**Hand-over after visit: chip factory, wet benches**

The customer circulates hot and cold acids, bases and fine slurries through wet benches. Metal ions from their present pumps spoil wafers, and pressure surges disturb the flow meters. They need an air-driven chemical pump with a built-in pulsation dampener. We expect to build 500 a year.

**Liquid**
- HF, HCl, sulphuric acid, hydrogen peroxide and ammonia, at 5 to 100 °C. No metal or rubber may touch them.
- At least 55 L/min of water at free delivery, and 3.5 bar against a shut valve.
- At 100 °C, 1.5 bar against a shut valve is enough. The bench can turn the air down.
- Some baths stand above the pump and put up to 0.6 bar on the suction.
- Pressure swing at the outlet under 1 bar, peak to peak.

**Duty**
- Round the clock, with a year between services.
- It must prime itself, survive running dry, stall against a shut valve and restart unattended.
- No electric power at the pump. Acid fumes surround it.

**Connections**
- Suction and delivery on the front: 3/4 in flare on 19.05 x 15.85 mm tube, nut thread 1-12 UNF.
- Air: clean and dry, regulated to 4.1 bar, through a 1/4 NPT inlet on the front.
- They want to detect a leak before liquid reaches the air exhaust. Their probes have a 1/4 NPT thread.
- The tray is flat. Its clamps grip an edge 7 mm high at front and back, 194 mm apart over the edges.

**Room and mass**
- 280 mm wide, 350 mm deep and 370 mm high, with everything that sticks out.
- 15 kg at most, so that one person can lift it.

The designer's answer:

## What the liquid and the air demand

Everything wetted has to be a fluoropolymer. These creep under load, soften with heat and grow about 0.13 mm per metre and kelvin, so no liquid seal in the body may rely on a plastic thread staying tight. At 100 °C I lower the air to 2 bar, which still leaves 0.5 bar for losses above the 1.5 bar asked for.

Equal areas on the air and liquid sides give a stall pressure close to the air pressure. Two chambers that deliver in turn, at about 90 mL a stroke, need 55,000 / (2 x 90) = 306 cycles a minute for the flow.

## Two diaphragms, not two bellows

Bellows strain less than diaphragms, so I size them first. At 120 mm diameter with folds 9 mm deep, the mean area is 97 cm², so 90 mL takes 9.3 mm of travel. At 1 mm of travel a fold that is ten folds of 4.8 mm. With an 18 mm end and the travel, each bellows takes 75 mm. Two of them and the 68 mm of body between the chambers leave 62 mm of the 280 mm width. In this layout the two end covers take 61 mm each behind their chambers, for the air valve, pilots and rod springs.

Diaphragms fit. They flex between 46 and 120 mm diameter and share a shaft with a 16 mm stroke. The swept frustum is π x 16 / 12 x (120² + 120 x 46 + 46²) = 92 mL. The body is 106 mm wide and each head 72 mm.

The web is 0.8 mm of PFA in two waves 3.5 mm high. PFA can be moulded and then fused to a plate on each face, so nothing pierces the diaphragm. The inner plate's M14 stud screws into a PCTFE shaft that runs in a PTFE bush. The chamber wall is dished to follow the web, and slanted passages toward its top and bottom help to sweep out gas and dregs.

## Four checks in two bores, and the dampener as a lid

Four separate check bores would need four lids, each a possible leak. I stack a suction and a delivery check in each of two bores, so there are two lids. Each check is a 22.2 mm PTFE ball on a 16 mm seat, with 5.5 mm of lift inside a cage. The seats screw onto steps of their own, and the bores lean 10 degrees.

The delivery gallery joins both bores above the upper seats. A plug closes the front one. The dampener's neck closes the rear one with the same M42 x 2 thread, so it needs no pipework.

An open air vessel would lose its air into the liquid, so a PTFE bellows separates them. At 79 mm mean diameter and 12 mm travel it stores 59 mL. About 290 mL of gas sits behind it. A 6 mm swing moves 29 mL, which at 5.1 bar absolute is 5.1 x 29 / 290 = 0.5 bar, or about 0.7 bar when fast.

## Holding plastics that creep

Rubber is allowed on the air side only. There, FKM O-rings squeezed by 20% press the diaphragm rims and the bellows' brim onto their lands and follow creep. Plug, neck and port adapters each spread a PTFE band, 1.5 mm thick, in a 1.3 mm gap. Their threads only bring them to a shoulder.

Pressure parts the heads with 0.41 x π/4 x 125² = 5 kN; the rim ring brings that to an estimated 6.5 kN. Seven M8 stainless rods hold them. From 20 to 100 °C the clamped 106 mm of PTFE and 81 mm of PP grow about 1.9 mm. Plain nuts would turn that into crushed plastic. Each rod therefore carries 18 disc springs, at an estimated 1.4 kN, 9.8 kN in all, with 18 x 0.35 = 6.3 mm of travel left. Closed caps shield the rod ends from fumes. The base screws have bare heads in the underside, where fumes would eat stainless steel, so they are PVDF.

## An air valve without a dead centre

A symmetrical spool driven by pulses can stop in the middle and stall the pump. I use a stepped PEEK spool, 16 mm with a 22 mm piston. Supply always pushes it forward with 0.41 x π/4 x (22² - 16²) = 73 N. Signal air on the full piston pushes it back with a net 0.41 x π/4 x 16² = 82 N. If it stops midway, the signal bleeds away through a 1 mm hole and the spool runs forward.

Each diaphragm's backing plate opens a pilot poppet in the last 2 mm of its outward stroke. The left one feeds the signal and the right one vents it. A 1.2 mm latch hole keeps the signal fed after the left pilot shuts.

The valve has a cap of its own, turned with the front plug's pin spanner. If a silencer closed it, someone changing that silencer under pressure could have the spool fly out, with 73 N behind it. The exhaust therefore leaves by a separate port, and a silencer, if the noise calls for one, goes into the pipe beyond. For work on the valve itself, a lockable shut-off for the air line must be packed with each pump, but isn't in the model yet. Closed, it vents the pump, and its vent is led into the extraction too.

## Making 500 a year

PTFE cannot be injected, so the body is milled from a sintered block on five axes, with straight galleries. The heads are milled from PP plate: a moulded block 72 mm thick would sink and void. Their drillings stay within 12 diameters, and 11 welded plugs close the outer ends that serve as neither port nor vent.

The diaphragms are injection moulded, 1,000 a year, because a waved 0.8 mm web would give way under a turning tool. Seats, cages, plug, adapters, shaft, plates, sleeve and its cap, spool, poppets and the dampener's parts are turned. Port, air and transfer tubes are cut from stock.

Balls, O-rings, slit rings, flare nuts, elbow, disc springs, fasteners, snap caps, charge valve, shut-off and the pipes to the extraction are bought.

## Closing it up

The bush goes into the body first, then seat, ball and cage, twice in each bore, and the front plug over its band. The port tubes are welded to their adapters, given their nuts, flared and screwed in. The base follows, because the port spanner needs its room. The shaft goes through, and a fused diaphragm screws into each end. Transfer tubes and heads follow, then rods, springs and caps, then pilots and air elbow. The dampener is closed on the bench and screwed in last.

## Check against the note

**Met**
- Wetted materials: PTFE, PFA and PCTFE only.
- Size: 253 of 280 mm wide over the rod caps, 308 of 350 mm deep from the forward flare nuts to the charge valve, 328 of 370 mm high.
- Mass: 13.4 of 15 kg.
- Port tubes, 1/4 NPT air inlet (a 1/2 in flare elbow is fitted in it), clamp edges (7 mm high, 194 mm over them) and no electric power.
- Leak probe thread: a plugged 1/4 NPT port leads into each air chamber.

**To be tested**
- 55 L/min, which depends on reaching 306 cycles a minute.
- Leak warning: the probe ports lie below the chambers' air passages, but exhaust air could carry spray out before a probe is wetted. HF spray injures, so the exhaust (1/4 NPT) and the signal's vent (1/8 NPT) have ports on the front, as the 12 mm between head and tray would leave no room for a pipe. Each needs a PFA pipe of its own, still to be added to the parts and packed with the pump, into the bench's extraction for that liquid, acid or ammonia, and the pump must not run without them. Their back pressure may cost flow.
- 3.5 bar at stall, and 1.5 bar on 2 bar of air at 100 °C.
- Priming, dry running and restarting.
- Fine slurries, which may wear balls, seats and bush.
- Pressure swing under 1 bar. At the bellows' full travel it would be 1.0 bar when slow and about 1.4 bar when fast, which is over the limit. The travel must stay under 8 mm, or the dome needs more gas room.

**Missed**
- A year between services. This is the weakest point: at 306 cycles a minute it means 160 million cycles. I estimate more than 10% strain in the web at 0.6 bar of flooded suction and slow running, more than PFA fully recovers from. The diaphragms are wear parts, and 0.6 bar of suction is their hardest duty. The web must be reshaped until its calculated strain there, at 100 °C too, is one that PFA recovers from, which may cost stroke volume. The model below doesn't have that web, and I won't release the pump without it.
- Acid fumes. The spool's rear end breathes them in through an open 6 mm hole, which needs a thread and a pipe to clean air.

**Still open**
- The dampener is charged by hand and works within about 0.6 bar of its charge, so a new duty needs a new charge. Turning the air down to 2 bar at 100 °C is one. I must ask whether one bench does both; if so, the dome needs a self-setting regulator.
- While the pump stands, the bellows' plies carry the whole charge: 0.41 x 6.4² / (2 x 1.3²) = 5 MPa. Their creep at 100 °C must be worked out, and the plies thickened if it's too much.
- The latch hole and the 1 mm bleed still feed while the signal vents. I estimate that 0.5 bar remains, which leaves about 55 N to move the spool. On 2 bar of air it is about 27 N; if the rings' measured friction comes near that, the piston must grow.
- The rods need retightening once the PTFE has settled, which must be done before dispatch, after a hot soak, to keep the year between services.

design.py (build123d, millimetres) builds the pieces and their assembly, and ends with product, the parts list, where each made piece names the folder of its shop programs. Its other words: bodies: what moves as one, the first standing still; joins: how the copies of a body hold; joints: a tree, each at 0 in the pose drawn; stops: copies that meet at the end of a range; followers: pushed along until they touch; springs: their two ends; order: each copy with the way it comes from, and how far; show: about six seconds of the product at work; yearly: how many are made in a year; spec: the ratings, loads, sizes and flows of such a product. Part 1 of 2:

FILE: design.py
"""Air-driven PTFE double-diaphragm pump with a bellows surge suppressor."""
from collections import namedtuple
from math import cos, radians, sqrt, tan

from build123d import *


# Body and heads; places are measured from the shaft's axis
BODY_W, HEAD_W, DEPTH, HEIGHT, EDGE_R = 106, 72, 180, 170, 10
JOINT, SIDE, BACK, TOP = BODY_W / 2, BODY_W / 2 + HEAD_W, DEPTH / 2, HEIGHT / 2
BASE_W, BASE_L, BASE_H, LEDGE_W, LEDGE_H = 132, 194, 12, 4, 7
BASE_SCREWS = [(x, y) for x in (-35, 35) for y in (-72, 72)]
SCREW_L, SCREW_HOLE, SCREW_SINK = 30, 9, 18
MOUNTS = [(x, y) for x in (-56, 56) for y in (-50, 50)]  # M6, from below
PLAQUES = [("-Y", (0, -BACK, -30), 26), ("-Y", (0, -BACK, 18), 36), ("+Z", (0, 0, TOP), 44)]  # shallow ovals: face, middle, length
PLAQUE_W, PLAQUE_H = 10, 0.5

# Tie rods, clear of the galleries and air drillings
RODS = [(-22, 70), (22, 70), (-74, 17), (74, 17), (-71, -36), (71, -36), (18, -71)]
ROD_L, ROD_HOLE, WELL_D, WELL_H, WASHER_D, WASHER_T = 246, 9, 23.5, {-1: 13, 1: 50}, 23, 4
WELL_LIP, WELL_GROOVE_D, WELL_GROOVE_W = 1, 24.3, 4  # the caps snap in here
# The well guides the discs. Their cones are 0.65 free: 1.4 kN a rod, 9.8 kN in all against 6.5 kN of pressure and rim ring.
# At 100 C the blocks grow 1.9 of the 6.3 that is left: 62% of the travel, 1.8 kN, 5 MPa under a washer.
DISC_D, DISC_BORE, DISC_T, DISC_CONE, DISCS = 23, 10.2, 1.25, 0.35, 18
PACK_L = DISCS * (DISC_T + DISC_CONE)

# Threads: major diameter and pitch
M4, M6, M8, M14, M24 = (4, 0.7), (6, 1), (8, 1.25), (14, 1.5), (24, 1.5)
M27, M32, M42, M105 = (27, 1.5), (32, 1.5), (42, 2), (105, 2)
NPT_1_8, NPT_1_4, NPT_1_8_CORE, NPT_1_4_CORE = (10.2, 0.941), (13.6, 1.411), 8.7, 11.4  # at the gauge plane; they taper 1 in 16
M8_CORE, TAP_PAST, DRILL_PAST = 6.8, 2.5, 5
RELIEF = 1.6  # pitches
FLARE_1_2, FLARE_3_4 = (19.05, 1.27), (25.4, 2.117)  # 3/4-20 UNEF and 1-12 UNF

# Seals. A PTFE band is shut in between a bore and a nose, and gripped across its wall:
# the thread only draws the head onto its shoulder, and the grip does not depend on it.
SEAL_T, SEAL_L, SEAL_GRIP, SEAL_ROOM = 1.5, 4, 0.2, 0.3
SQUEEZE = 0.2  # of the cord, at the O-rings that press the rims of diaphragms and bellows down from the air side
LEAD_ANGLE, LEAD_L, GLAND_LEAD_L, LEAD_R = 20, 1.5, 1, 1  # rounded lead-ins for the radial O-rings, ISO 3601-2
LEAD_TAPER = 2 * tan(radians(LEAD_ANGLE))  # on the diameter

# Pumping chambers
THROW, WEB, PINCH, FOLD_H, WAVES = 8, 0.8, 0.05, 3.5, 2
HUB_D, FLEX_D, ROLL_R = 46, 120, 5  # the web flexes between these diameters, and rolls on that radius at both
DISH = [(115, 0, ROLL_R), (104, 6.5, 10), (62, 12)]  # diameter, depth, fillet: it follows the web at the stroke's end
LAND_D, RIM_D, GROOVE_H, HOOK_D, HOOK_H, HOOK_DRAFT = 130, 133, 3, 130.6, 2, 5
RIM_RING, RIM_GLAND_W = (123, 2.5), 3.3
CHAMBER_D, CHAMBER_R, LIP_R, AIR_DEPTH, LEAK_PORT = 116, 4, 2, 11, (-27, -42)
PLATE_D, INNER_T, BACKING_T, SHAFT_STUD = HUB_D + 2 * ROLL_R, 10, 2, 22
SHAFT_D, BUSH_D, RUN, PRESS = 20, 26, 0.1, 0.08
SHAFT_RING_AT, SHAFT_RING_W, SHAFT_RING_BORE = 8, 3, 17
BUSH_WELL_D, BUSH_WELL_H, BARB = 30, 4, 0.3
LAND, SHOULDER = JOINT - WEB + PINCH, JOINT - WEB - INNER_T
WET_FLOOR = SHOULDER - THROW

# Two valve bores lean apart; each holds a suction and a delivery check
LEAN, MOUTH_Y, MOUTH_Z, NOTCH_W = 10, 55, 80, 53
PLUG_D, PLUG_HEAD, PLUG_L = 46, 2, 22  # depths
PIN_D, PLUG_PINS, PLUG_PIN_H = 4, 23, 12  # for a pin spanner
VALVE_BORE, LOWER_BORE, SUMP_D, SUMP_DEPTH, SLIP = 36, M32[0] - M32[1], M24[0] - M24[1], 136, 0.2
SEAT_H, SEAT_STUD, SEAT_RIM, SEAT_BORE, SEAT_CONE, BALL_D, LIFT = 6, 9, 2, 16, 1.5, 22.225, 5.5
SEAT_PIN_D, SEAT_PINS, SEAT_PIN_H = 2.5, 24.5, 3.5  # for a long pin key
CAGE_H, CAGE_BORE, CAGE_THROAT, CAGE_WAIST, CAGE_FOOT, GATE_W, GATE_H = 33, 23, 18, 26.5, 3, 10, 26
PLUG_TIP, PLUG_TAP = PLUG_L - SEAL_ROOM, PLUG_L - SEAL_L
UPPER_STEP = PLUG_TIP + CAGE_H + SEAT_H  # each seat is screwed down on a step of its own
LOWER_STEP = UPPER_STEP + SEAT_STUD + CAGE_H + SEAT_H
VALVE_STEPS = [(PLUG_D + 1, PLUG_HEAD), (M42[0] - M42[1], PLUG_L), (VALVE_BORE, UPPER_STEP), (LOWER_BORE, LOWER_STEP), (SUMP_D, SUMP_DEPTH)]
VALVE_THREADS = [(M42, PLUG_HEAD, PLUG_TAP), *[(size, step, step + SEAT_STUD + TAP_PAST) for size, step in ((M32, UPPER_STEP), (M24, LOWER_STEP))]]
SEAT_RISE = SEAT_CONE * tan(radians(50))
BALL_Z = SEAT_H + BALL_D / 2 / cos(radians(50)) - (SEAT_BORE / 2 + SEAT_CONE) * tan(radians(50))
PASSAGE_D, PASSAGE_MOUTHS, PASSAGE_X, PASSAGE_DOWN = 12, [(33.5, 36), (23.5, -43)], 9.5, 87

# Liquid ports: 3/4 in PFA tube, flared, with a captive nut
OUTLET_Z, INLET_Z, GALLERY_D, INLET_RISE, SOCKET_L = 43, -61, 18, 6, 16  # galleries and sockets
FLANGE_D, FLANGE_T, FLANGE_AF, FLANGE_GAP, BOSS_D = 48, 12, 42, 4, 34  # the boss under the flange seats on the body
Flare = namedtuple("Flare", "tube bore mouth length nut_d nut_l ribs thread")
PORT = Flare(19.05, 15.85, 22.6, 12, 34, 28, 20, FLARE_3_4)
AIR = Flare(12.7, 9.5, 16.6, 7, 28, 21, 16, FLARE_1_2)
PORT_REACH, WELD_L, FLARE_CONE, NUT_BACK, RIB_R, DRAFT = 57, 5, 2, 2.5, 2, 0.7
PORT_TUBE_L = PORT_REACH - FLANGE_T + WELD_L
NUT_OUT = {"outlet": 18, "inlet": 33}

# Air feed: 1/4 NPT elbow with a 1/2 in flare
AIR_X, AIR_Z, ELBOW_OUT, ELBOW_D, ELBOW_H, AIR_TUBE_L, TIP_D, TIP_L = -104, 54, 19, 21, 31, 95, 10.7, 8

# Unbalanced spool valve behind a cap of its own
# Supply behind the piston always pushes the spool forward (73 N); signal air in front of it pushes it back (82 N net).
# Past the middle the piston's ring uncovers the latch hole, which keeps the signal fed. So air holds it at both ends,
# and where the lands shut both chambers the signal bleeds away and the spool runs forward.
SPOOL_X, SPOOL_Y, SPOOL_Z, SPOOL_D, SPOOL_NECK, SPOOL_PLAY, SHIFT = -95, -14, -7, 16, 8, 0.08, 6
SLEEVE_D, SLEEVE_FRONT, SLEEVE_REAR, SLEEVE_ROOT, PORT_PITCH, PORT_W = 28, -53, 40, 21, 12, 7
PISTON_D, PISTON_AT, PISTON_END, SIGNAL_AT, SIGNAL_W, LATCH_AT = 22, -36.5, -30, -45, 4, -36
MAIN_PORTS = [k * PORT_PITCH for k in range(-2, 3)]  # supply, left chamber, exhaust, right chamber, supply
SLEEVE_HOLES = [(SIGNAL_AT, 3, 2), (LATCH_AT, 1.2, 1), *[(z, 5, 4) for z in MAIN_PORTS]]  # place, hole, count
SLEEVE_RINGS = [SIGNAL_AT - 5, SIGNAL_AT + 5, *[z + PORT_PITCH / 2 for z in MAIN_PORTS]]
LAND_W, END_LAND_AT, END_LAND_W, PULL_L = 5, 31.5, 6, 8
RING_CORD, RING_GROOVE, RING_DEPTH, SLIPPER_T, PISTON_RING_T = 1.5, 2, 1.25, 0.5, 1
SPIGOT_L, CAP_NOSE, CAP_HEAD_D, CAP_HEAD_H = 5, 4, 40, 5
SLEEVE_L, SLEEVE_IN = SLEEVE_REAR - SLEEVE_FRONT, BACK + SPOOL_Y + SLEEVE_FRONT

# Pilot poppets: the left one feeds the signal, the right one vents it through a port on the front
PILOT_Y, PILOT_Z, PILOT_BORE, PILOT_HOLE, PILOT_LIFT = 5, 18, NPT_1_4_CORE, 5, 2
PILOT_SEAT, THROAT_D, THROAT_L = 81, 7, 10
POPPET_D, POPPET_L, POPPET_RING_AT, POPPET_RING, POPPET_GROOVE, PIPE_PLUG_L = 10, 8, -15.3, (3.2, 1), 1.3, 12
SPRING_D, SPRING_WIRE, SPRING_FREE = 9, 1, 31  # 17 N, against 8 N of chamber air on the stem
SPRING_L = SIDE - PIPE_PLUG_L - PILOT_SEAT - POPPET_L

# Air drillings, and the two tubes that carry air through the body
MAIN_D, SIGNAL_D, BREATHER_D, BLEED_D, EXHAUST_Z = 8, 7, 6, 1, -66
CROSS_X, SIGNAL_X, THROAT_X, FEED_X, FEED_Y = -92, -78, 74, 65.5, 50
Transfer = namedtuple("Transfer", "y z d bore")
POWER, SIGNAL = Transfer(53, -58, 12, 9), Transfer(-38, -78, 6, 4)
TUBE_IN, GLAND_W, GLAND_H = 8, 1.55, 2.5
TRANSFER_L = BODY_W + 2 * TUBE_IN - 0.5
BUNG_D, BUNG_L = 9, 6

# Surge suppressor, charged by hand to a little under the delivery pressure; heights are measured from the mouth of the rear bore
NECK_H, COLLAR_D, COLLAR_AF, SHELL_Z, SEAM_Z, CROWN_Z = 9, 62, 55, 18, 95, 146
SHELL_D, BOWL_R, DOME_R, SEAM_EDGE = 117, 15, 19, 0.6
BOWL_BORE, BOWL_FLOOR, BRIM_Z, NECK_BORE, DOME_BORE, DOME_ROOF, CHARGE_Z = 91, 32, 114, 18, 82, 129, 126
BELLOWS_OD, BELLOWS_ID, PLY, FOLD_GAP, FOLDS, BELLOWS_END, SWING = 88, 70, 1.3, 1.1, 12, 18, 6
BRIM_D, BRIM_T, DOME_RING, RIDGE_W, RIDGE_H = 99.4, 1.2, (92, 3), 1.5, 0.3  # the O-ring keeps the brim on the bowl's ridge
BOWL_TOP, CLAMP_Z, DOME_THREAD_Z = BRIM_Z - RIDGE_H, BRIM_Z + BRIM_T + DOME_RING[1] * (1 - SQUEEZE), BRIM_Z - 3.7
STEM_D, STEM_L, STEM_STUD, GUIDE_D, PEG_D, PEG_L = 14, 48, 10, 25, 20, 8
VENT_D, FUNNEL_D, FUNNEL_H = 4, 76, 4
CHARGE_PORT = [(NPT_1_8[0], 10), (NPT_1_8_CORE, 13), (3, 21)]  # 1/8 NPT thread, core and passage, with their depths
STEM_Z = BOWL_FLOOR + SWING + BELLOWS_END
GUIDE_Z = STEM_Z + SWING
GUIDE_L, VENT_Z = DOME_ROOF - GUIDE_Z, STEM_L - 3

# Loose covers, which lie over the valve bores while these are open for service
CAP_D, CAP_SKIRT, CAP_H, CAP_WALL = 48.5, 39, 4, 1.5

# A hole in a block: the face that it enters, its place on that face, whether its floor is flat, and the length of its lead-in
Bore = namedtuple("Bore", "face at d depth flat thread thread_l lead", defaults=(False, None, 0, 0))
DRILL_POINT, CENTRE_D, CENTRE_H = 0.18, 2.9, 2.5
NORMAL = {"+X": (1, 0, 0), "-X": (-1, 0, 0), "+Y": (0, 1, 0), "-Y": (0, -1, 0), "+Z": (0, 0, 1), "-Z": (0, 0, -1)}
UP, DOWN = (Align.CENTER, Align.CENTER, Align.MIN), (Align.CENTER, Align.CENTER, Align.MAX)


def mouth(side):
    """The mouth of the front (-1) or rear (1) valve bore."""
    return Location((0, side * MOUTH_Y, MOUTH_Z), (-side * LEAN, 0, 0))


def valve_y(z):
    return MOUTH_Y - (MOUTH_Z - z) * tan(radians(LEAN))


def slants():
    """The body's slanted drillings (start, end, diameter): the chambers' passages, and the inlet gallery, which rises over the lowest rod."""
    start = Vector(0, SOCKET_L - BACK, INLET_Z)
    run = Vector(0, 1, tan(radians(INLET_RISE)))
    return [*[(Vector(s * JOINT, s * y, z), (mouth(s) * Pos(s * PASSAGE_X, 0, -PASSAGE_DOWN)).position, PASSAGE_D) for s in (-1, 1) for y, z in PASSAGE_MOUTHS],
            (start - run * SEAL_L, start + run * (valve_y(INLET_Z) - start.Y), GALLERY_D)]


def plugged(face, at, d, depth):
    return [Bore(face, at, d, depth), Bore(face, at, BUNG_D, BUNG_L, True)]


def head_bores(s):
    """What both heads have: rod holes, the pilot's bore, a port for a leak probe and sockets for the transfer tubes."""
    inner, outer = ("-X", "+X")[::s]
    pilot = (-s * PILOT_Y, -s * PILOT_Z)
    return [*[Bore(inner, (s * JOINT, *rod), ROD_HOLE, HEAD_W - WELL_H[s] + 1) for rod in RODS],
            *[Bore(outer, (s * SIDE, *rod), WELL_D, WELL_H[s], True) for rod in RODS],
            Bore(outer, (s * SIDE, *pilot), PILOT_BORE, SIDE - PILOT_SEAT, True, NPT_1_4, PIPE_PLUG_L + 3),
            Bore(outer, (s * PILOT_SEAT, *pilot), THROAT_D, THROAT_L, True),
            Bore(inner, (s * JOINT, *pilot), PILOT_HOLE, PILOT_SEAT - THROAT_L - JOINT + 1),
            Bore(outer, (s * SIDE, *LEAK_PORT), NPT_1_4_CORE, HEAD_W - AIR_DEPTH + 1, False, NPT_1_4, PIPE_PLUG_L + 3),
            *[Bore(inner, (s * JOINT, t.y, t.z), d, depth, True, lead=lead) for t in (POWER, SIGNAL)
              for d, depth, lead in ((t.d + 0.2, TUBE_IN, 0), (t.d + 2 * GLAND_W, GLAND_H, GLAND_LEAD_L))]]


BODY_BORES = [
    *[Bore(face, (s * JOINT, y, z), d, JOINT + 1) for s, face in ((-1, "-X"), (1, "+X"))
      for y, z, d in [*[(*rod, ROD_HOLE) for rod in RODS], *[(t.y, t.z, t.d + 0.2) for t in (POWER, SIGNAL)]]],
    *[Bore(face, (s * WET_FLOOR, 0, 0), BUSH_WELL_D, BUSH_WELL_H, True) for s, face in ((-1, "-X"), (1, "+X"))],
    Bore("-Y", (0, -BACK, OUTLET_Z), GALLERY_D, BACK + valve_y(OUTLET_Z)),
    *[Bore("-Y", (0, -BACK, z), M27[0] - M27[1], SOCKET_L, True, M27, SOCKET_L - SEAL_L) for z in (OUTLET_Z, INLET_Z)],
    *[Bore("-Z", (x, y, -TOP), M8_CORE, SCREW_L - BASE_H + DRILL_PAST, False, M8, SCREW_L - BASE_H + TAP_PAST) for x, y in BASE_SCREWS]]

RISE, DROP = TOP + SPOOL_Z - 4, TOP - SPOOL_Z - 4  # from the bottom and the top into the sleeve's bore
VALVE_HEAD_BORES = [
    *head_bores(-1),
    Bore("-Y", (SPOOL_X, SLEEVE_IN - BACK, SPOOL_Z), SLEEVE_D, SLEEVE_L, True, lead=LEAD_L),
    Bore("-Y", (SPOOL_X, -BACK, SPOOL_Z), M32[0] - M32[1], SLEEVE_IN, True, M32, SLEEVE_IN - 2.5),
    # the spool's rear end breathes here, and a rod pushes the sleeve out
    Bore("+Y", (SPOOL_X, BACK, SPOOL_Z - SPOOL_D / 2 - 1), BREATHER_D, BACK - SPOOL_Y - SLEEVE_REAR + 1),
    # supply, to the two outer ports and the pilot
    Bore("-Y", (AIR_X, -BACK, AIR_Z), NPT_1_4_CORE, BACK + SPOOL_Y + 2 * PORT_PITCH + 2, False, NPT_1_4, 15),
    *plugged("+Z", (AIR_X, SPOOL_Y - 2 * PORT_PITCH, TOP), MAIN_D, DROP),
    *plugged("+Z", (AIR_X, SPOOL_Y + 2 * PORT_PITCH, TOP), MAIN_D, DROP),
    # front working port, to this head's chamber
    Bore("+X", (-JOINT, SPOOL_Y - PORT_PITCH, SPOOL_Z), MAIN_D, -SPOOL_X - JOINT),
    # rear working port, to the other head
    *plugged("-Z", (CROSS_X, SPOOL_Y + PORT_PITCH, -TOP), MAIN_D, RISE),
    *plugged("+Y", (CROSS_X, BACK, POWER.z), MAIN_D, BACK - SPOOL_Y - PORT_PITCH + 1),
    Bore("+X", (-JOINT, POWER.y, POWER.z), MAIN_D, -CROSS_X - JOINT),
    # middle port, to the exhaust pipe
    *plugged("-Z", (AIR_X, SPOOL_Y, -TOP), MAIN_D, RISE),
    Bore("-Y", (AIR_X, -BACK, EXHAUST_Z), NPT_1_4_CORE, BACK + SPOOL_Y + 1, False, NPT_1_4, 15),
    # signal air, from this head's pilot to the piston and on to the other pilot; it bleeds into this head's chamber
    *plugged("-Z", (-THROAT_X, PILOT_Y, -TOP), MAIN_D + 0.6, TOP + PILOT_Z - 2),
    Bore("+X", (-JOINT - AIR_DEPTH, PILOT_Y, 0), BLEED_D, THROAT_X - JOINT - AIR_DEPTH - 3),
    *plugged("-Z", (SPOOL_X + SLEEVE_D / 2 - 1, SPOOL_Y + SIGNAL_AT, -TOP), SIGNAL_D, TOP + SPOOL_Z),
    *plugged("-Y", (SIGNAL_X, -BACK, SIGNAL.z), MAIN_D, BACK + PILOT_Y - 1),
    Bore("+X", (-JOINT, SIGNAL.y, SIGNAL.z), SIGNAL.bore, -SIGNAL_X - JOINT)]

PLAIN_HEAD_BORES = [
    *head_bores(1),
    # working air, to the chamber
    Bore("-X", (JOINT, POWER.y, POWER.z), POWER.bore, FEED_X - JOINT + 1),
    *plugged("-Z", (FEED_X, FEED_Y, -TOP), MAIN_D, RISE),
    # signal air, to the pilot and from its throat to the vent pipe
    Bore("-X", (JOINT, SIGNAL.y, SIGNAL.z), SIGNAL.bore, -SPOOL_X - JOINT),
    *plugged("-Y", (-SPOOL_X, -BACK, SIGNAL.z), MAIN_D, BACK - PILOT_Y + 1),
    *plugged("-Z", (-SPOOL_X, -PILOT_Y, -TOP), SIGNAL_D, TOP - PILOT_Z),
    Bore("-Y", (THROAT_X + 1, -BACK, -PILOT_Z), NPT_1_8_CORE, 13, False, NPT_1_8, 10),
    Bore("-Y", (THROAT_X + 1, -BACK, -PILOT_Z), SIGNAL_D, BACK - PILOT_Y - 2)]


def turned(*corners):
    """A round piece about Z from the corners (diameter, z) or (diameter, z, fillet) of its section."""
    with BuildPart() as piece:
        with BuildSketch(Plane.XZ) as half:
            Polygon(*[(c[0] / 2, c[1]) for c in corners], align=None)
            for d, z, r in (c for c in corners if len(c) == 3):
                fillet(half.vertices().sort_by_distance((d / 2, z, 0))[0], r)
        revolve(axis=Axis.Z)
    return piece.part


def ring(outside, bore, length):
    return turned((bore, 0), (outside, 0), (outside, length), (bore, length))


def stud(thread, tip, shoulder, nose=0):
    """Corners of an outside thread, z rising: a plain nose, a lead-in chamfer, and a relief at the shoulder."""
    d, pitch = thread
    way, root = (1 if shoulder > tip else -1), d - 1.4 * pitch
    start, relief = tip + way * nose, shoulder - way * RELIEF * pitch
    corners = [(root, start), (d, start + way * 0.4 * pitch), (d, relief), (root, relief), (root, shoulder)]
    return ([(root, tip)] * bool(nose) + corners)[::way]


def sealed_stud(thread, bore, floor, shoulder):
    """Corners of an outside thread whose nose spreads a seal band on the floor of its socket, z rising."""
    nose, tip, root = thread[0] - thread[1] - 2 * (SEAL_T - SEAL_GRIP), floor + SEAL_ROOM, floor + SEAL_L + SEAL_ROOM
    return [(bore, tip), (nose - 0.8, tip), (nose, tip + 1), (nose, root), *stud(thread, root, shoulder, nose=thread[1])]


def band(d, to, middle, width):
    """Corners of a groove or land that steps from diameter d to another and back, z rising."""
    return [(d, middle - width / 2), (to, middle - width / 2), (to, middle + width / 2), (d, middle + width / 2)]


def cross_holes(z, d, count, radius):
    with Locations((0, 0, z)), PolarLocations(radius, count):
        Cylinder(d / 2, radius, rotation=(0, 90, 0), align=DOWN, mode=Mode.SUBTRACT)


def block(x, width, bores):
    """The outline that body and heads share, with its holes."""
    with BuildPart() as piece:
        with Locations((x, 0, 0)):
            Box(width, DEPTH, HEIGHT)
        fillet(piece.edges().filter_by(Axis.X).group_by(Axis.Z)[-1], EDGE_R)
        for b in bores:
            with Locations(Plane(b.at, z_dir=NORMAL[b.face])):
                Hole(b.d / 2, b.depth)
                if b.thread:
                    Hole(b.thread[0] / 2, b.thread_l)
                if b.lead:
                    add(turned((0, -b.depth), (b.d, -b.depth), (b.d, -b.lead, LEAD_R), (b.d + LEAD_TAPER * b.lead, 0), (0, 0)), mode=Mode.SUBTRACT)
                if not b.flat:
                    with Locations((0, 0, -b.depth)):
                        Cone(0, b.d / 2, DRILL_POINT * b.d, align=DOWN, mode=Mode.SUBTRACT)
    return piece.part


def dish_line():
    """The wall of a liquid chamber as radius and height, from the land to the inner plate's pocket."""
    with BuildLine() as line:
        Polyline((FLEX_D / 2 + 1, LAND), *[(d / 2, LAND - depth) for d, depth, *_ in DISH])
        for d, depth, r in DISH[:-1]:
            fillet(line.vertices().sort_by_distance((d / 2, LAND - depth, 0))[0], r)
    return line.line


def make_body():
    moat = JOINT - GROOVE_H
    chamber = turned((0, WET_FLOOR), (DISH[-1][0], WET_FLOOR), *[(d, LAND - depth, *r) for d, depth, *r in reversed(DISH)],
                     (LAND_D, LAND), (LAND_D, moat), (RIM_D, moat), (RIM_D, JOINT), (0, JOINT))
    with BuildPart() as body:
        add(block(0, BODY_W, BODY_BORES))
        with Locations(Rot(Y=90), Rot(Y=-90)):
            add(chamber, mode=Mode.SUBTRACT)
        with Locations(Plane.YZ):
            Hole(BUSH_D / 2)
        with Locations(mouth(-1), mouth(1)):
            Box(NOTCH_W, BACK, EDGE_R * 2, align=UP, mode=Mode.SUBTRACT)
            for d, depth in [*VALVE_STEPS, *[(size[0], end) for size, _, end in VALVE_THREADS]]:
                Hole(d / 2, depth)
        for start, end, d in slants():
            with Locations(Plane(end, z_dir=start - end)):
                Cylinder(d / 2, (start - end).length + d / 2, align=UP, mode=Mode.SUBTRACT)
                Cone(0, d / 2, 0.3 * d, align=DOWN, mode=Mode.SUBTRACT)
        for face, at, length in PLAQUES:
            with BuildSketch(Plane(at, (1, 0, 0), NORMAL[face])):
                SlotOverall(length, PLAQUE_W)
            extrude(amount=-PLAQUE_H, mode=Mode.SUBTRACT)
    return body.part


def head(s, bores):
    floor = JOINT + AIR_DEPTH
    gland_d, gland = RIM_RING[0] + 2 * RIM_GLAND_W, JOINT + RIM_RING[1] * (1 - SQUEEZE)
    chamber = turned((0, 0), (gland_d, 0), (gland_d, gland), (RIM_RING[0], gland), (RIM_RING[0], JOINT),
                     (CHAMBER_D, JOINT, LIP_R), (CHAMBER_D, floor, CHAMBER_R), (0, floor))
    with BuildPart() as piece:
        add(block(s * (JOINT + HEAD_W / 2), HEAD_W, bores))
        add(chamber, rotation=(0, s * 90, 0), mode=Mode.SUBTRACT)
        with Locations(*[(s * (SIDE - WELL_LIP - WELL_GROOVE_W / 2), *rod) for rod in RODS]):
            Cylinder(WELL_GROOVE_D / 2, WELL_GROOVE_W, rotation=(0, 90, 0), mode=Mode.SUBTRACT)
    return piece.part


def make_valve_head():
    return head(-1, VALVE_HEAD_BORES)


def make_plain_head():
    return head(1, PLAIN_HEAD_BORES)


def make_base():
    with BuildPart() as base:
        Box(BASE_W, BASE_L, LEDGE_H, align=UP)
        Box(BASE_W, BASE_L - 2 * LEDGE_W, BASE_H, align=UP)
        with Locations(Rot(X=180)), Locations(*BASE_SCREWS):
            CounterSinkHole(SCREW_HOLE / 2, SCREW_SINK / 2, counter_sink_angle=90)
        with Locations(*MOUNTS):
            Hole(M6[0] / 2)
    return base.part


def diaphragm_line():
    """The wetted face, from the middle to the rim: two waves give the slack for the stroke, and the rim hooks over the body's land."""
    step, lean = (FLEX_D - HUB_D) / 2 / (4 * WAVES), HOOK_H * tan(radians(HOOK_DRAFT))
    with BuildLine() as line:
        edge = Line((0, 0), (HUB_D / 2, 0))
        for k, level in enumerate((0.5, 1, 0.5, 0) * WAVES, 1):
            edge = TangentArc(edge @ 1, (HUB_D / 2 + k * step, -level * FOLD_H), tangent=edge % 1)
        FilletPolyline(edge @ 1, (HOOK_D / 2, 0), (HOOK_D / 2 + lean, -HOOK_H), radius=WEB)
    return line.line


def make_diaphragm():
    """Moulded between polished faces, and not pierced."""
    line = diaphragm_line()
    with BuildPart() as diaphragm:
        with BuildSketch(Plane.XZ):
            with BuildLine():
                add(line)
                offset(amount=WEB, side=Side.LEFT)
            make_face()
        revolve(axis=Axis.Z)
    return diaphragm.part


def make_shaft():
    d = SHAFT_D - PRESS - RUN  # the bush closes in as it is pressed home
    grooves = [c for s in (-1, 1) for c in band(d, SHAFT_RING_BORE - 0.2, s * SHAFT_RING_AT, SHAFT_RING_W)]
    with BuildPart() as shaft:
        add(turned((0, -SHOULDER), (d, -SHOULDER), *grooves, (d, SHOULDER), (0, SHOULDER)))
        with Locations(Rot(), Rot(X=180)), Locations((0, 0, SHOULDER)):
            Cylinder(M14[0] / 2, SHAFT_STUD + TAP_PAST, align=DOWN, mode=Mode.SUBTRACT)
            Cylinder((M14[0] - M14[1]) / 2, SHAFT_STUD + DRILL_PAST, align=DOWN, mode=Mode.SUBTRACT)
    return shaft.part


def make_shaft_bush():
    """Caught in the body between its flange and a barb."""
    d, flange, end, step = BUSH_D + PRESS, BUSH_WELL_D - 0.5, WET_FLOOR - 0.5, WET_FLOOR - BUSH_WELL_H
    return turned((SHAFT_D, -end), (flange, -end), (flange, -step), (d, -step), (d, step + 0.3), (BUSH_D + 2 * BARB, step + 0.3),
                  (BUSH_D + 2 * BARB, step + 1), (d - 1, end), (SHAFT_D + 3, end), (SHAFT_D + 2, step - 4), (SHAFT_D, step - 6))


def make_inner_plate():
    """Its flat face is fused to the diaphragm, and its stud screws into the shaft."""
    return turned((0, -SHAFT_STUD), *stud(M14, -SHAFT_STUD, 0), (PLATE_D, 0), (PLATE_D, INNER_T, ROLL_R), (0, INNER_T))


def make_backing_plate():
    """Fused to the diaphragm's air side, where it takes the blows of the pilot."""
    return turned((0, 0), (HUB_D + 3, 0, ROLL_R), (PLATE_D - 2, BACKING_T - 0.8), (PLATE_D - 2, BACKING_T), (0, BACKING_T))


def ball_seat(bore, thread, rim):
    """Slides down its bore and is screwed onto the step; the pressure that it holds back presses it tighter."""
    d = bore - SLIP
    top = [(d, SEAT_H + rim), (LOWER_BORE, SEAT_H + rim), (LOWER_BORE, SEAT_H)] if rim else [(d, SEAT_H)]
    with BuildPart() as seat:
        add(turned((SEAT_BORE, -SEAT_STUD), *stud(thread, -SEAT_STUD, 0), (d, 0), *top, (SEAT_BORE + 2 * SEAT_CONE, SEAT_H), (SEAT_BORE, SEAT_H - SEAT_RISE)))
        with Locations((0, 0, SEAT_H)), PolarLocations(SEAT_PINS / 2, 4):
            Hole(SEAT_PIN_D / 2, SEAT_PIN_H)
    return seat.part


def make_seat():
    """The delivery seat; its rim centres the cage."""
    return ball_seat(VALVE_BORE, M32, SEAT_RIM)


def make_suction_seat():
    return ball_seat(LOWER_BORE, M24, 0)


def make_cage():
    d = LOWER_BORE - SLIP
    ledge = BALL_Z - SEAT_H + LIFT + sqrt(BALL_D**2 - CAGE_THROAT**2) / 2
    with BuildPart() as cage:
        add(turned((CAGE_BORE, 0), (d, 0), (d, CAGE_FOOT), (CAGE_WAIST, CAGE_FOOT), (CAGE_WAIST, GATE_H + 1), (d, GATE_H + 1), (d, CAGE_H),
                   (CAGE_THROAT, CAGE_H), (CAGE_THROAT, ledge), (CAGE_BORE, ledge)))
        with Locations(Rot(), Rot(Z=90)):  # the liquid passes the lifted ball between four legs
            Box(2 * d, GATE_W, GATE_H, align=UP, mode=Mode.SUBTRACT)
    return cage.part


def seal_band(thread):
    d = thread[0] - thread[1]
    return ring(d, d - 2 * SEAL_T, SEAL_L)


def make_plug_seal():
    return seal_band(M42)


def make_port_seal():
    return seal_band(M27)


def plug_end(bore):
    """Corners of what screws into a valve bore."""
    return [*sealed_stud(M42, bore, -PLUG_L, -PLUG_HEAD), (PLUG_D, -PLUG_HEAD)]


def make_valve_plug():
    with BuildPart() as plug:
        add(turned(*plug_end(0), (PLUG_D, -0.6), (PLUG_D - 1.2, 0), (0, 0)))
        with PolarLocations(PLUG_PINS / 2, 4):
            Hole(PIN_D / 2, PLUG_PIN_H)
    return plug.part


def make_port_adapter():
    socket = FLANGE_T - WELD_L
    with BuildPart() as adapter:
        add(turned(*sealed_stud(M27, PORT.bore, -SOCKET_L, 0), (BOSS_D, 0), (BOSS_D, FLANGE_GAP), (FLANGE_D, FLANGE_GAP), (FLANGE_D, FLANGE_T, 1.5),
                   (PORT.tube, FLANGE_T), (PORT.tube, socket), (PORT.bore, socket)))
        Box(FLANGE_AF, 2 * FLANGE_D, 2 * FLANGE_D, mode=Mode.INTERSECT)
    return adapter.part


def flared(f, *far_end):
    """A tube with its flare's mouth at z = 0; far_end lists the outside's last corners."""
    outside = [(f.mouth, 0), (f.mouth, f.length), (f.tube, f.length + FLARE_CONE), *far_end]
    return turned(*outside, *[(d - f.tube + f.bore, z) for d, z in reversed(outside)])


def make_port_tube():
    return flared(PORT, (PORT.tube, PORT_TUBE_L))


def make_air_tube():
    return flared(AIR, (AIR.tube, AIR_TUBE_L - 2 * TIP_L), (TIP_D, AIR_TUBE_L - TIP_L), (TIP_D, AIR_TUBE_L))


def nut(f):
    """A ribbed flare nut, open end down; its cone bears on the flare's shoulder."""
    taper, core, seat = f.nut_l * tan(radians(DRAFT)), f.nut_d - 2.4, f.nut_l - NUT_BACK
    play = 0.4
    heel = seat - FLARE_CONE * play / (f.mouth - f.tube)
    with BuildPart() as piece:
        add(turned((f.thread[0], 0), (core, 0), (core - 2 * taper, f.nut_l, 1), (f.tube + play + 0.1, f.nut_l), (f.tube + play, heel),
                   (f.mouth, seat - FLARE_CONE), (f.thread[0], seat - FLARE_CONE, 0.8)))
        with PolarLocations(f.nut_d / 2 - RIB_R, f.ribs):
            add(turned((0, 0), (2 * RIB_R, 0), (2 * (RIB_R - taper), f.nut_l - 1.2, 1), (0, f.nut_l - 1.2)))
    return piece.part


def make_flare_nut():
    return nut(PORT)


def make_air_nut():
    return nut(AIR)


def make_air_elbow():
    nose, thread_end = AIR.mouth - AIR.tube + AIR.bore - 0.3, ELBOW_H - AIR.length - 1
    with BuildPart() as elbow:
        Sphere(ELBOW_D / 2 + 0.5)
        add(turned((0, 0), (AIR.thread[0], 0), (AIR.thread[0], thread_end), (nose, thread_end), (nose, ELBOW_H + 0.15),
                   (AIR.bore, ELBOW_H + FLARE_CONE), (0, ELBOW_H + FLARE_CONE)))
        add(turned((0, 0), (ELBOW_D - 3, 0), (ELBOW_D - 3, ELBOW_OUT - 3), (ELBOW_D, ELBOW_OUT - 3, 1), (ELBOW_D, ELBOW_OUT),
                   (NPT_1_4[0], ELBOW_OUT), (NPT_1_4[0], ELBOW_OUT + 12), (0, ELBOW_OUT + 12)), rotation=(-90, 0, 0))
        with Locations((0, 0, -5)):
            Cylinder(4.5, 2 * ELBOW_H, align=UP, mode=Mode.SUBTRACT)
        Cylinder(MAIN_D / 2, 2 * ELBOW_OUT, rotation=(-90, 0, 0), align=UP, mode=Mode.SUBTRACT)
    return elbow.part


def make_sleeve():
    """A cartridge that slides in, with an O-ring between every two galleries."""
    d, shallow = SLEEVE_D - RUN, SLEEVE_D - 2 * RING_DEPTH
    rings = [band(d, shallow, z, RING_GROOVE) for z in SLEEVE_RINGS]
    ports = [band(d, shallow, SIGNAL_AT, SIGNAL_W), *[band(d, SLEEVE_ROOT, z, PORT_W) for z in MAIN_PORTS]]
    ports[1][:1] = [(d, LATCH_AT - 1.5), (shallow, LATCH_AT - 1.5), (shallow, MAIN_PORTS[0] - PORT_W / 2)]  # supply reaches the latch hole
    grooves = [c for groove in sorted(rings + ports, key=lambda g: g[0][1]) for c in groove]
    with BuildPart() as sleeve:
        add(turned((PISTON_D + 1, SLEEVE_FRONT), (d, SLEEVE_FRONT), *grooves, (d, SLEEVE_REAR - 1), (d - 1, SLEEVE_REAR), (SPOOL_D, SLEEVE_REAR),
                   (SPOOL_D, PISTON_END + 1), (SPOOL_D + 1, PISTON_END), (PISTON_D, PISTON_END), (PISTON_D, SLEEVE_FRONT + 1)))
        for z, hole, count in SLEEVE_HOLES:
            cross_holes(z, hole, count, d / 2)
    return sleeve.part


def make_spool():
    """It fits one way round only, and is drawn out by an M4 screw."""
    d, rear, front = SPOOL_D - SPOOL_PLAY, SLEEVE_REAR - SHIFT / 2, SLEEVE_FRONT + SPIGOT_L + SHIFT / 2

    def ringed(z, fore, aft, root):
        return [*band(SPOOL_NECK, fore, z, END_LAND_W)[:2], *band(fore, root, z, RING_GROOVE)[:2],
                *band(aft, root, z, RING_GROOVE)[2:], *band(SPOOL_NECK, aft, z, END_LAND_W)[2:]]

    piston = ringed(PISTON_AT, PISTON_D - 0.8, PISTON_D - 0.2, PISTON_D - 2 * (PISTON_RING_T + RING_DEPTH))  # latch air passes its front land
    tail = ringed(END_LAND_AT, d, d, SPOOL_D - 2 * (SLIPPER_T + RING_DEPTH))
    with BuildPart() as spool:
        add(turned((0, front), (SPOOL_NECK, front), *piston, *band(SPOOL_NECK, d, -PORT_PITCH, LAND_W),
                   *band(SPOOL_NECK, d, PORT_PITCH, LAND_W), *tail, (SPOOL_NECK, rear), (CENTRE_D, rear), (0, rear - CENTRE_H)))
        with Locations(Location((0, 0, front), (180, 0, 0))):
            Hole(M4[0] / 2, PULL_L)
            Hole((M4[0] - M4[1]) / 2, PULL_L + TAP_PAST)
    return spool.part


def slit_ring(d, wall, groove):
    """A PTFE piston ring for a groove of that width; pressure, or an O-ring under it, pushes it out."""
    return Pos(Z=(RUN - groove) / 2) * ring(d, d - 2 * wall, groove - RUN) - Rot(Z=45) * Pos(d / 2) * Box(4, 0.2, 4)


def make_sleeve_cap():
    """Closes and retains the sleeve, and stops the spool; the valve plug's pin spanner turns it."""
    d, tip, shoulder = PISTON_D - RUN, -SLEEVE_IN - SPIGOT_L, 0.3 - SLEEVE_IN
    with BuildPart() as cap:
        add(turned((0, tip), (d, tip), *band(d, PISTON_D - 2 * RING_DEPTH, tip + SPIGOT_L / 2, RING_GROOVE), (d, shoulder),
                   *stud(M32, shoulder, 0, CAP_NOSE), (CAP_HEAD_D, 0), (CAP_HEAD_D, CAP_HEAD_H, 1), (0, CAP_HEAD_H)))
        with Locations((0, 0, CAP_HEAD_H)), PolarLocations(PLUG_PINS / 2, 4):
            Hole(PIN_D / 2, PLUG_PIN_H)
    return cap.part


def make_poppet():
    tip, stem, guide = JOINT + BACKING_T + THROW - PILOT_LIFT - PILOT_SEAT, PILOT_HOLE - RUN, SPRING_D - 2 * SPRING_WIRE - 0.5
    return turned((0, tip), (stem, tip, 0.5), *band(stem, POPPET_RING[0] + 0.1, POPPET_RING_AT, POPPET_GROOVE), (stem, 0), (POPPET_D, 0), (POPPET_D, POPPET_L),
                  (guide, POPPET_L), (guide, POPPET_L + 6), (0, POPPET_L + 6))


def make_pilot_spring():
    return ring(SPRING_D, SPRING_D - 2 * SPRING_WIRE, SPRING_L)


def transfer_tube(t):
    """Each end has a lead-in for its O-ring."""
    tip = t.d - LEAD_TAPER * LEAD_L
    return turned((t.bore, 0), (tip, 0), (t.d, LEAD_L, LEAD_R), (t.d, TRANSFER_L - LEAD_L, LEAD_R), (tip, TRANSFER_L), (t.bore, TRANSFER_L))


def make_power_tube():
    return transfer_tube(POWER)


def make_signal_tube():
    return transfer_tube(SIGNAL)


def make_drilling_plug():
    return turned((0, -BUNG_L), (BUNG_D - 0.6, -BUNG_L), (BUNG_D, 0.8 - BUNG_L), (BUNG_D, 0), (0, 0))


def make_bowl():
    outer, inner = sum(DOME_RING) + RIDGE_W, sum(DOME_RING) - RIDGE_W
    with BuildPart() as bowl:
        add(turned(*plug_end(NECK_BORE), (PLUG_D, NECK_H), (COLLAR_D, NECK_H),
                   (COLLAR_D, SHELL_Z), (SHELL_D, SHELL_Z, BOWL_R), (SHELL_D, SEAM_Z), *stud(M105, BOWL_TOP, SEAM_Z),
                   (outer, BOWL_TOP), (outer, BRIM_Z), (inner, BRIM_Z), (inner, BOWL_TOP), (BOWL_BORE, BOWL_TOP), (BOWL_BORE, BOWL_FLOOR, 1.5),
                   (FUNNEL_D, BOWL_FLOOR), (NECK_BORE, BOWL_FLOOR - FUNNEL_H)))
        with BuildSketch(Plane.XY.offset(NECK_H)):
            Circle(COLLAR_D)
            RegularPolygon(COLLAR_AF / 2, 6, major_radius=False, mode=Mode.SUBTRACT)
        extrude(amount=SHELL_Z - NECK_H, mode=Mode.SUBTRACT)
    return bowl.part


def make_dome():
    """Screwed down onto the bowl's shoulder with a strap wrench, 15 N m."""
    d, gland_d, clear = M105[0], BRIM_D + 0.4, BRIM_Z + RIDGE_H
    with BuildPart() as dome:
        add(turned((d, SEAM_Z), (SHELL_D - 2 * SEAM_EDGE, SEAM_Z), (SHELL_D, SEAM_Z + SEAM_EDGE), (SHELL_D, CROWN_Z, DOME_R), (0, CROWN_Z),
                   (0, DOME_ROOF), (DOME_BORE, DOME_ROOF, 1), (DOME_BORE, CLAMP_Z), (gland_d, CLAMP_Z), (gland_d, clear),
                   (d + 0.4, clear), (d + 0.4, DOME_THREAD_Z), (d, DOME_THREAD_Z)))
        with Locations((0, 0, DOME_ROOF)):
            Hole(PEG_D / 2, PEG_L + 1)
        with Locations(Plane((0, SHELL_D / 2, CHARGE_Z), z_dir=(0, 1, 0))):
            for hole, depth in CHARGE_PORT:
                Hole(hole / 2, depth)
    return dome.part


def make_bellows():
    """Hangs in the bowl by its brim: liquid outside, the air cushion inside."""
    end, pitch = BOWL_FLOOR + SWING, 2 * (PLY + FOLD_GAP)
    folds = [STEM_Z + FOLD_GAP / 2 + k * pitch for k in range(FOLDS)]
    outside = [c for z in folds for c in band(BELLOWS_OD, BELLOWS_ID + 2 * PLY, z, FOLD_GAP)]
    inside = [c for z in folds for c in band(BELLOWS_ID, BELLOWS_OD - 2 * PLY, z + pitch / 2, FOLD_GAP)]
    with BuildPart() as bellows:
        add(turned((0, end), (BELLOWS_OD, end, 3), *outside, (BELLOWS_OD, BRIM_Z - 2), (BOWL_BORE - SLIP, BRIM_Z - 2), (BOWL_BORE - SLIP, BRIM_Z),
                   (BRIM_D, BRIM_Z), (BRIM_D, BRIM_Z + BRIM_T), (DOME_RING[0], BRIM_Z + BRIM_T), (DOME_RING[0], CLAMP_Z),
                   (BELLOWS_ID, CLAMP_Z), *reversed(inside), (BELLOWS_ID, STEM_Z), (0, STEM_Z)))
        with Locations((0, 0, STEM_Z)):
            Hole(M8[0] / 2, STEM_STUD + TAP_PAST)
            Hole(M8_CORE / 2, STEM_STUD + DRILL_PAST)
    return bellows.part


def make_stem():
    d = STEM_D - 2 * RUN
    return turned((0, -STEM_STUD), *stud(M8, -STEM_STUD, 0), (d, 0), (d, STEM_L - 1), (d - 2, STEM_L), (0, STEM_L))


def make_guide():
    with BuildPart() as guide:
        add(turned((STEM_D, 0), (GUIDE_D, 0), (GUIDE_D, GUIDE_L), (PEG_D, GUIDE_L), (PEG_D, GUIDE_L + PEG_L),
                   (0, GUIDE_L + PEG_L), (0, STEM_L), (STEM_D, STEM_L)))
        cross_holes(VENT_Z, VENT_D, 2, GUIDE_D / 2)  # vents the room over the stem
    return guide.part


def make_dust_cap():
    top, lean, bore = CAP_WALL + CAP_H, 2 * CAP_H * tan(radians(2)), CAP_SKIRT - 2 * CAP_WALL
    return turned((0, 0), (CAP_D - 1.5, 0), (CAP_D, CAP_WALL / 2), (CAP_D, CAP_WALL), (CAP_SKIRT, CAP_WALL), (CAP_SKIRT - lean, top),
                  (bore + 0.2, top), (bore, CAP_WALL, 0.5), (0, CAP_WALL))


def make_rod_cap():
    """A closed skirt with a bead keeps fumes out of the well."""
    bore = WELL_D - 2
    return turned((0, 0), (bore, 0), (bore, -6), (WELL_D - 0.6, -6), (WELL_D + 2 * BARB, -WELL_LIP - 0.6), (WELL_D, -WELL_LIP), (WELL_D, 0),
                  (WELL_D + 3, 0), (WELL_D + 3, 1.5, 0.5), (0, 1.5))


def make_spring_pack():
    """Discs stacked face to face, with an outer edge at each end."""
    disc = PACK_L / DISCS
    outside = [c for k in range(1, DISCS, 2) for c in ((DISC_D, k * disc - DISC_CONE), (DISC_BORE + 1, k * disc), (DISC_D, k * disc + DISC_CONE))]
    inside = [c for k in range(0, DISCS, 2) for c in ((DISC_D - 1, k * disc), (DISC_BORE, k * disc + DISC_CONE), (DISC_BORE, (k + 2) * disc - DISC_CONE))]
    return turned((DISC_D, 0), *outside, (DISC_D, PACK_L), (DISC_D - 1, PACK_L), *reversed(inside))


def o_ring(bore, cord):
    return Torus((bore + cord) / 2, cord / 2)


def hexagon(af, height):
    return extrude(RegularPolygon(af / 2, 6, major_radius=False), height)


def make_rod_nut():
    return hexagon(13, 6.8) - Cylinder(4, 20)


def make_lock_nut():
    return hexagon(13, 6.8) + Pos(Z=6.8) * Cone(6.1, 5.2, 2.4, align=UP) - Cylinder(4, 20)


def make_base_screw():
    return turned((0, -SCREW_L), (8, -SCREW_L), (8, -4.96), (17.92, 0), (0, 0)) - hexagon(5, -3.5)


def make_pipe_plug():
    return Cylinder(NPT_1_4[0] / 2, PIPE_PLUG_L, align=DOWN) - hexagon(6.35, -6)


def make_charge_valve():
    return turned((0, -8), (NPT_1_8[0], -8), (NPT_1_8[0], 0), (7.7, 0), (7.7, 15), (0, 15)) + hexagon(12, 5)


# Places in the product
AXIS = Pos(Z=BASE_H + TOP)
FRONT_BORE, REAR_BORE = AXIS * mouth(-1), AXIS * mouth(1)
CHECKS = [bore * Pos(Z=-step) for bore in (FRONT_BORE, REAR_BORE) for step in (LOWER_STEP, UPPER_STEP)]
SIDES = (-1, 1)


def across(s, x, y=0, z=0):
    """On the left (-1) or right (1), x from the middle, looking outward."""
    return AXIS * Location((s * x, y, z), (0, s * 90, 0))


def front(x, z, out=0):
    return AXIS * Location((x, -BACK - out, z), (90, 0, 0))


def well(s, rod, up=0):
    return across(s, SIDE - WELL_H[s] + up, *rod)


def pilot(s, x):
    return across(s, x, -s * PILOT_Y, -s * PILOT_Z)

PORTS = {"outlet": front(0, OUTLET_Z), "inlet": front(0, INLET_Z)}
SLEEVE_CAP = front(SPOOL_X, SPOOL_Z)
SLEEVE = AXIS * Location((SPOOL_X, SPOOL_Y, SPOOL_Z), (-90, 0, 0))
SPOOL = SLEEVE * Pos(Z=SHIFT / 2)
ELBOW = AXIS * Pos(AIR_X, -BACK - ELBOW_OUT, AIR_Z)
CHARGE = REAR_BORE * Location((0, SHELL_D / 2, CHARGE_Z), (-90, 0, 0))
BUNGS = [b for b in VALVE_HEAD_BORES + PLAIN_HEAD_BORES if (b.d, b.depth) == (BUNG_D, BUNG_L)]
FLIP = Rot(X=180)

if __name__ == "__main__":
    seat, suction_seat, cage, diaphragm, inner_plate = make_seat(), make_suction_seat(), make_cage(), make_diaphragm(), make_inner_plate()
    adapter, port_tube, flare_nut, poppet = make_port_adapter(), make_port_tube(), make_flare_nut(), make_poppet()
    bung, rod_cap, rod_nut = make_drilling_plug(), make_rod_cap(), make_rod_nut()
    assembly = Compound(children=[
        AXIS * make_body(),  # Body-1
        AXIS * make_valve_head(),  # Valve head-1
        AXIS * make_plain_head(),  # Plain head-1
        Pos() * make_base(),  # Base-1
        *[Pos(x, y) * FLIP * make_base_screw() for x, y in BASE_SCREWS],  # Base screw
        *[across(-1, SIDE - 1, *rod) * Cylinder(4, ROD_L, align=DOWN) for rod in RODS],  # Tie rod
        *[well(s, rod, up) * ring(WASHER_D, 8.4, WASHER_T) for s, up in ((-1, 0), (1, 0), (1, WASHER_T + PACK_L)) for rod in RODS],  # Washer
        *[well(1, rod, WASHER_T) * make_spring_pack() for rod in RODS],  # Spring pack
        *[well(-1, rod, WASHER_T) * rod_nut for rod in RODS],  # Rod nut
        *[well(1, rod, 2 * WASHER_T + PACK_L) * make_lock_nut() for rod in RODS],  # Lock nut
        *[across(s, SIDE, *rod) * rod_cap for s in SIDES for rod in RODS],  # Rod cap
        *[check * suction_seat for check in CHECKS[::2]],  # Suction seat
        *[check * seat for check in CHECKS[1::2]],  # Seat
        *[check * Pos(Z=BALL_Z) * Sphere(BALL_D / 2) for check in CHECKS],  # Ball
        *[check * Pos(Z=SEAT_H) * cage for check in CHECKS],  # Cage
        *[bore * Pos(Z=-PLUG_L) * make_plug_seal() for bore in (FRONT_BORE, REAR_BORE)],  # Plug seal
        *[port * Pos(Z=-SOCKET_L) * make_port_seal() for port in PORTS.values()],  # Port seal
        FRONT_BORE * Rot(Z=-15) * make_valve_plug(),  # Valve plug-1
        *[port * Rot(Z=turn) * adapter for port, turn in zip(PORTS.values(), (40, 58))],  # Port adapter
        *[port * Pos(Z=PORT_REACH) * FLIP * port_tube for port in PORTS.values()],  # Port tube
        *[PORTS[p] * Pos(Z=NUT_OUT[p] + PORT.nut_l) * FLIP * flare_nut for p in PORTS],  # Flare nut
        across(1, 0) * make_shaft_bush(),  # Shaft bush-1
        across(1, 0) * make_shaft(),  # Shaft-1
        *[across(s, SHAFT_RING_AT) * slit_ring(SHAFT_D, (SHAFT_D - SHAFT_RING_BORE) / 2, SHAFT_RING_W) for s in SIDES],  # Shaft ring
        *[across(s, SHOULDER) * inner_plate for s in SIDES],  # Inner plate
        *[across(s, JOINT - WEB) * diaphragm for s in SIDES],  # Diaphragm
        *[across(s, JOINT) * make_backing_plate() for s in SIDES],  # Backing plate
        *[across(s, JOINT + RIM_RING[1] * (1 - SQUEEZE) / 2) * o_ring(*RIM_RING) for s in SIDES],  # Rim ring
        SLEEVE * make_sleeve(),  # Sleeve-1
        *[SLEEVE * Pos(Z=z) * o_ring(25, RING_CORD) for z in SLEEVE_RINGS],  # Sleeve ring
        SPOOL * make_spool(),  # Spool-1
        SPOOL * Pos(Z=END_LAND_AT) * o_ring(12, RING_CORD),  # Spool ring-1
        SPOOL * Pos(Z=END_LAND_AT) * slit_ring(SPOOL_D, SLIPPER_T, RING_GROOVE),  # Piston ring-1
        SPOOL * Pos(Z=PISTON_AT) * o_ring(17, RING_CORD),  # Large spool ring-1
        SPOOL * Pos(Z=PISTON_AT) * slit_ring(PISTON_D, PISTON_RING_T, RING_GROOVE),  # Large piston ring-1
        SLEEVE_CAP * Pos(Z=-SLEEVE_IN - SPIGOT_L / 2) * o_ring(19, RING_CORD),  # Cap ring-1
        SLEEVE_CAP * make_sleeve_cap(),  # Sleeve cap-1
        *[pilot(s, PILOT_SEAT) * poppet for s in SIDES],  # Poppet
        *[pilot(s, PILOT_SEAT + POPPET_RING_AT) * o_ring(*POPPET_RING) for s in SIDES],  # Poppet ring
        *[pilot(s, PILOT_SEAT + POPPET_L) * make_pilot_spring() for s in SIDES],  # Pilot spring
        *[place * make_pipe_plug() for place in [*[pilot(s, SIDE) for s in SIDES], *[across(s, SIDE, *LEAK_PORT) for s in SIDES]]],  # Pipe plug
        across(1, -JOINT - TUBE_IN, POWER.y, POWER.z) * make_power_tube(),  # Power tube-1
        across(1, -JOINT - TUBE_IN, SIGNAL.y, SIGNAL.z) * make_signal_tube(),  # Signal tube-1
        *[across(s, JOINT + GLAND_H / 2, POWER.y, POWER.z) * o_ring(POWER.d - 0.2, 1.9) for s in SIDES],  # Power ring
        *[across(s, JOINT + GLAND_H / 2, SIGNAL.y, SIGNAL.z) * o_ring(SIGNAL.d - 0.2, 1.9) for s in SIDES],  # Signal ring
        *[AXIS * Plane(b.at, z_dir=NORMAL[b.face]).location * bung for b in BUNGS],  # Drilling plug
        ELBOW * make_air_elbow(),  # Air elbow-1
        ELBOW * Pos(Z=ELBOW_H - AIR.length) * make_air_tube(),  # Air tube-1
        ELBOW * Pos(Z=ELBOW_H + FLARE_CONE + NUT_BACK - AIR.nut_l) * make_air_nut(),  # Air nut-1
        REAR_BORE * make_bowl(),  # Bowl-1
        REAR_BORE * make_bellows(),  # Bellows-1
        REAR_BORE * Pos(Z=STEM_Z) * make_stem(),  # Stem-1
        REAR_BORE * Pos(Z=GUIDE_Z) * make_guide(),  # Guide-1
        REAR_BORE * Pos(Z=CLAMP_Z - DOME_RING[1] * (1 - SQUEEZE) / 2) * o_ring(*DOME_RING),  # Dome ring-1
        REAR_BORE * make_dome(),  # Dome-1
        CHARGE * make_charge_valve(),  # Charge valve-1
        *[AXIS * Pos(x, y, TOP) * make_dust_cap() for x, y in ((36, 10), (67, -28))],  # Dust cap
    ])


def point(place, z=0):
    return list((place * Pos(Z=z)).position)


def way(place):
    return list(place.z_axis.direction)


def thread(size, male, start, end, place=Pos()):
    return {"male": male, "d": size[0], "pitch": size[1], "from": point(place, start), "to": point(place, end)}


def male(size, tip, shoulder):
    return thread(size, True, tip, shoulder - RELIEF * size[1])


def tapped(bores):
    return [thread(b.thread, False, 0, -b.thread_l, Plane(b.at, z_dir=NORMAL[b.face]).location) for b in bores if b.thread]


def copies(name, *numbers):
    return [f"{name}-{n}" for n in numbers]


def put(names, direction, travel):
    return {"put": [names] if isinstance(names, str) else names, "from": list(direction), "travel": travel}


def group(name, first, *steps):
    return {"group": name, "steps": [{"put": [first]}, *steps]}


def slide(name, place, low, high, **more):
    return {"name": name, "type": "slide", "on": "frame", "moves": name, "at": point(place), "axis": way(place), "range": [low, high], **more}


def stop(joint, at, *between):
    return {"joint": joint, "at": at, "between": between}


WHITE, BLACK, MILKY, TAN = "#eeeeec plastic", "#1b1c1e plastic", "#d3dde8 plastic", "#b9a888 plastic"
PLUG_THREAD = male(M42, SEAL_ROOM + M42[1] - PLUG_TAP, -PLUG_HEAD)
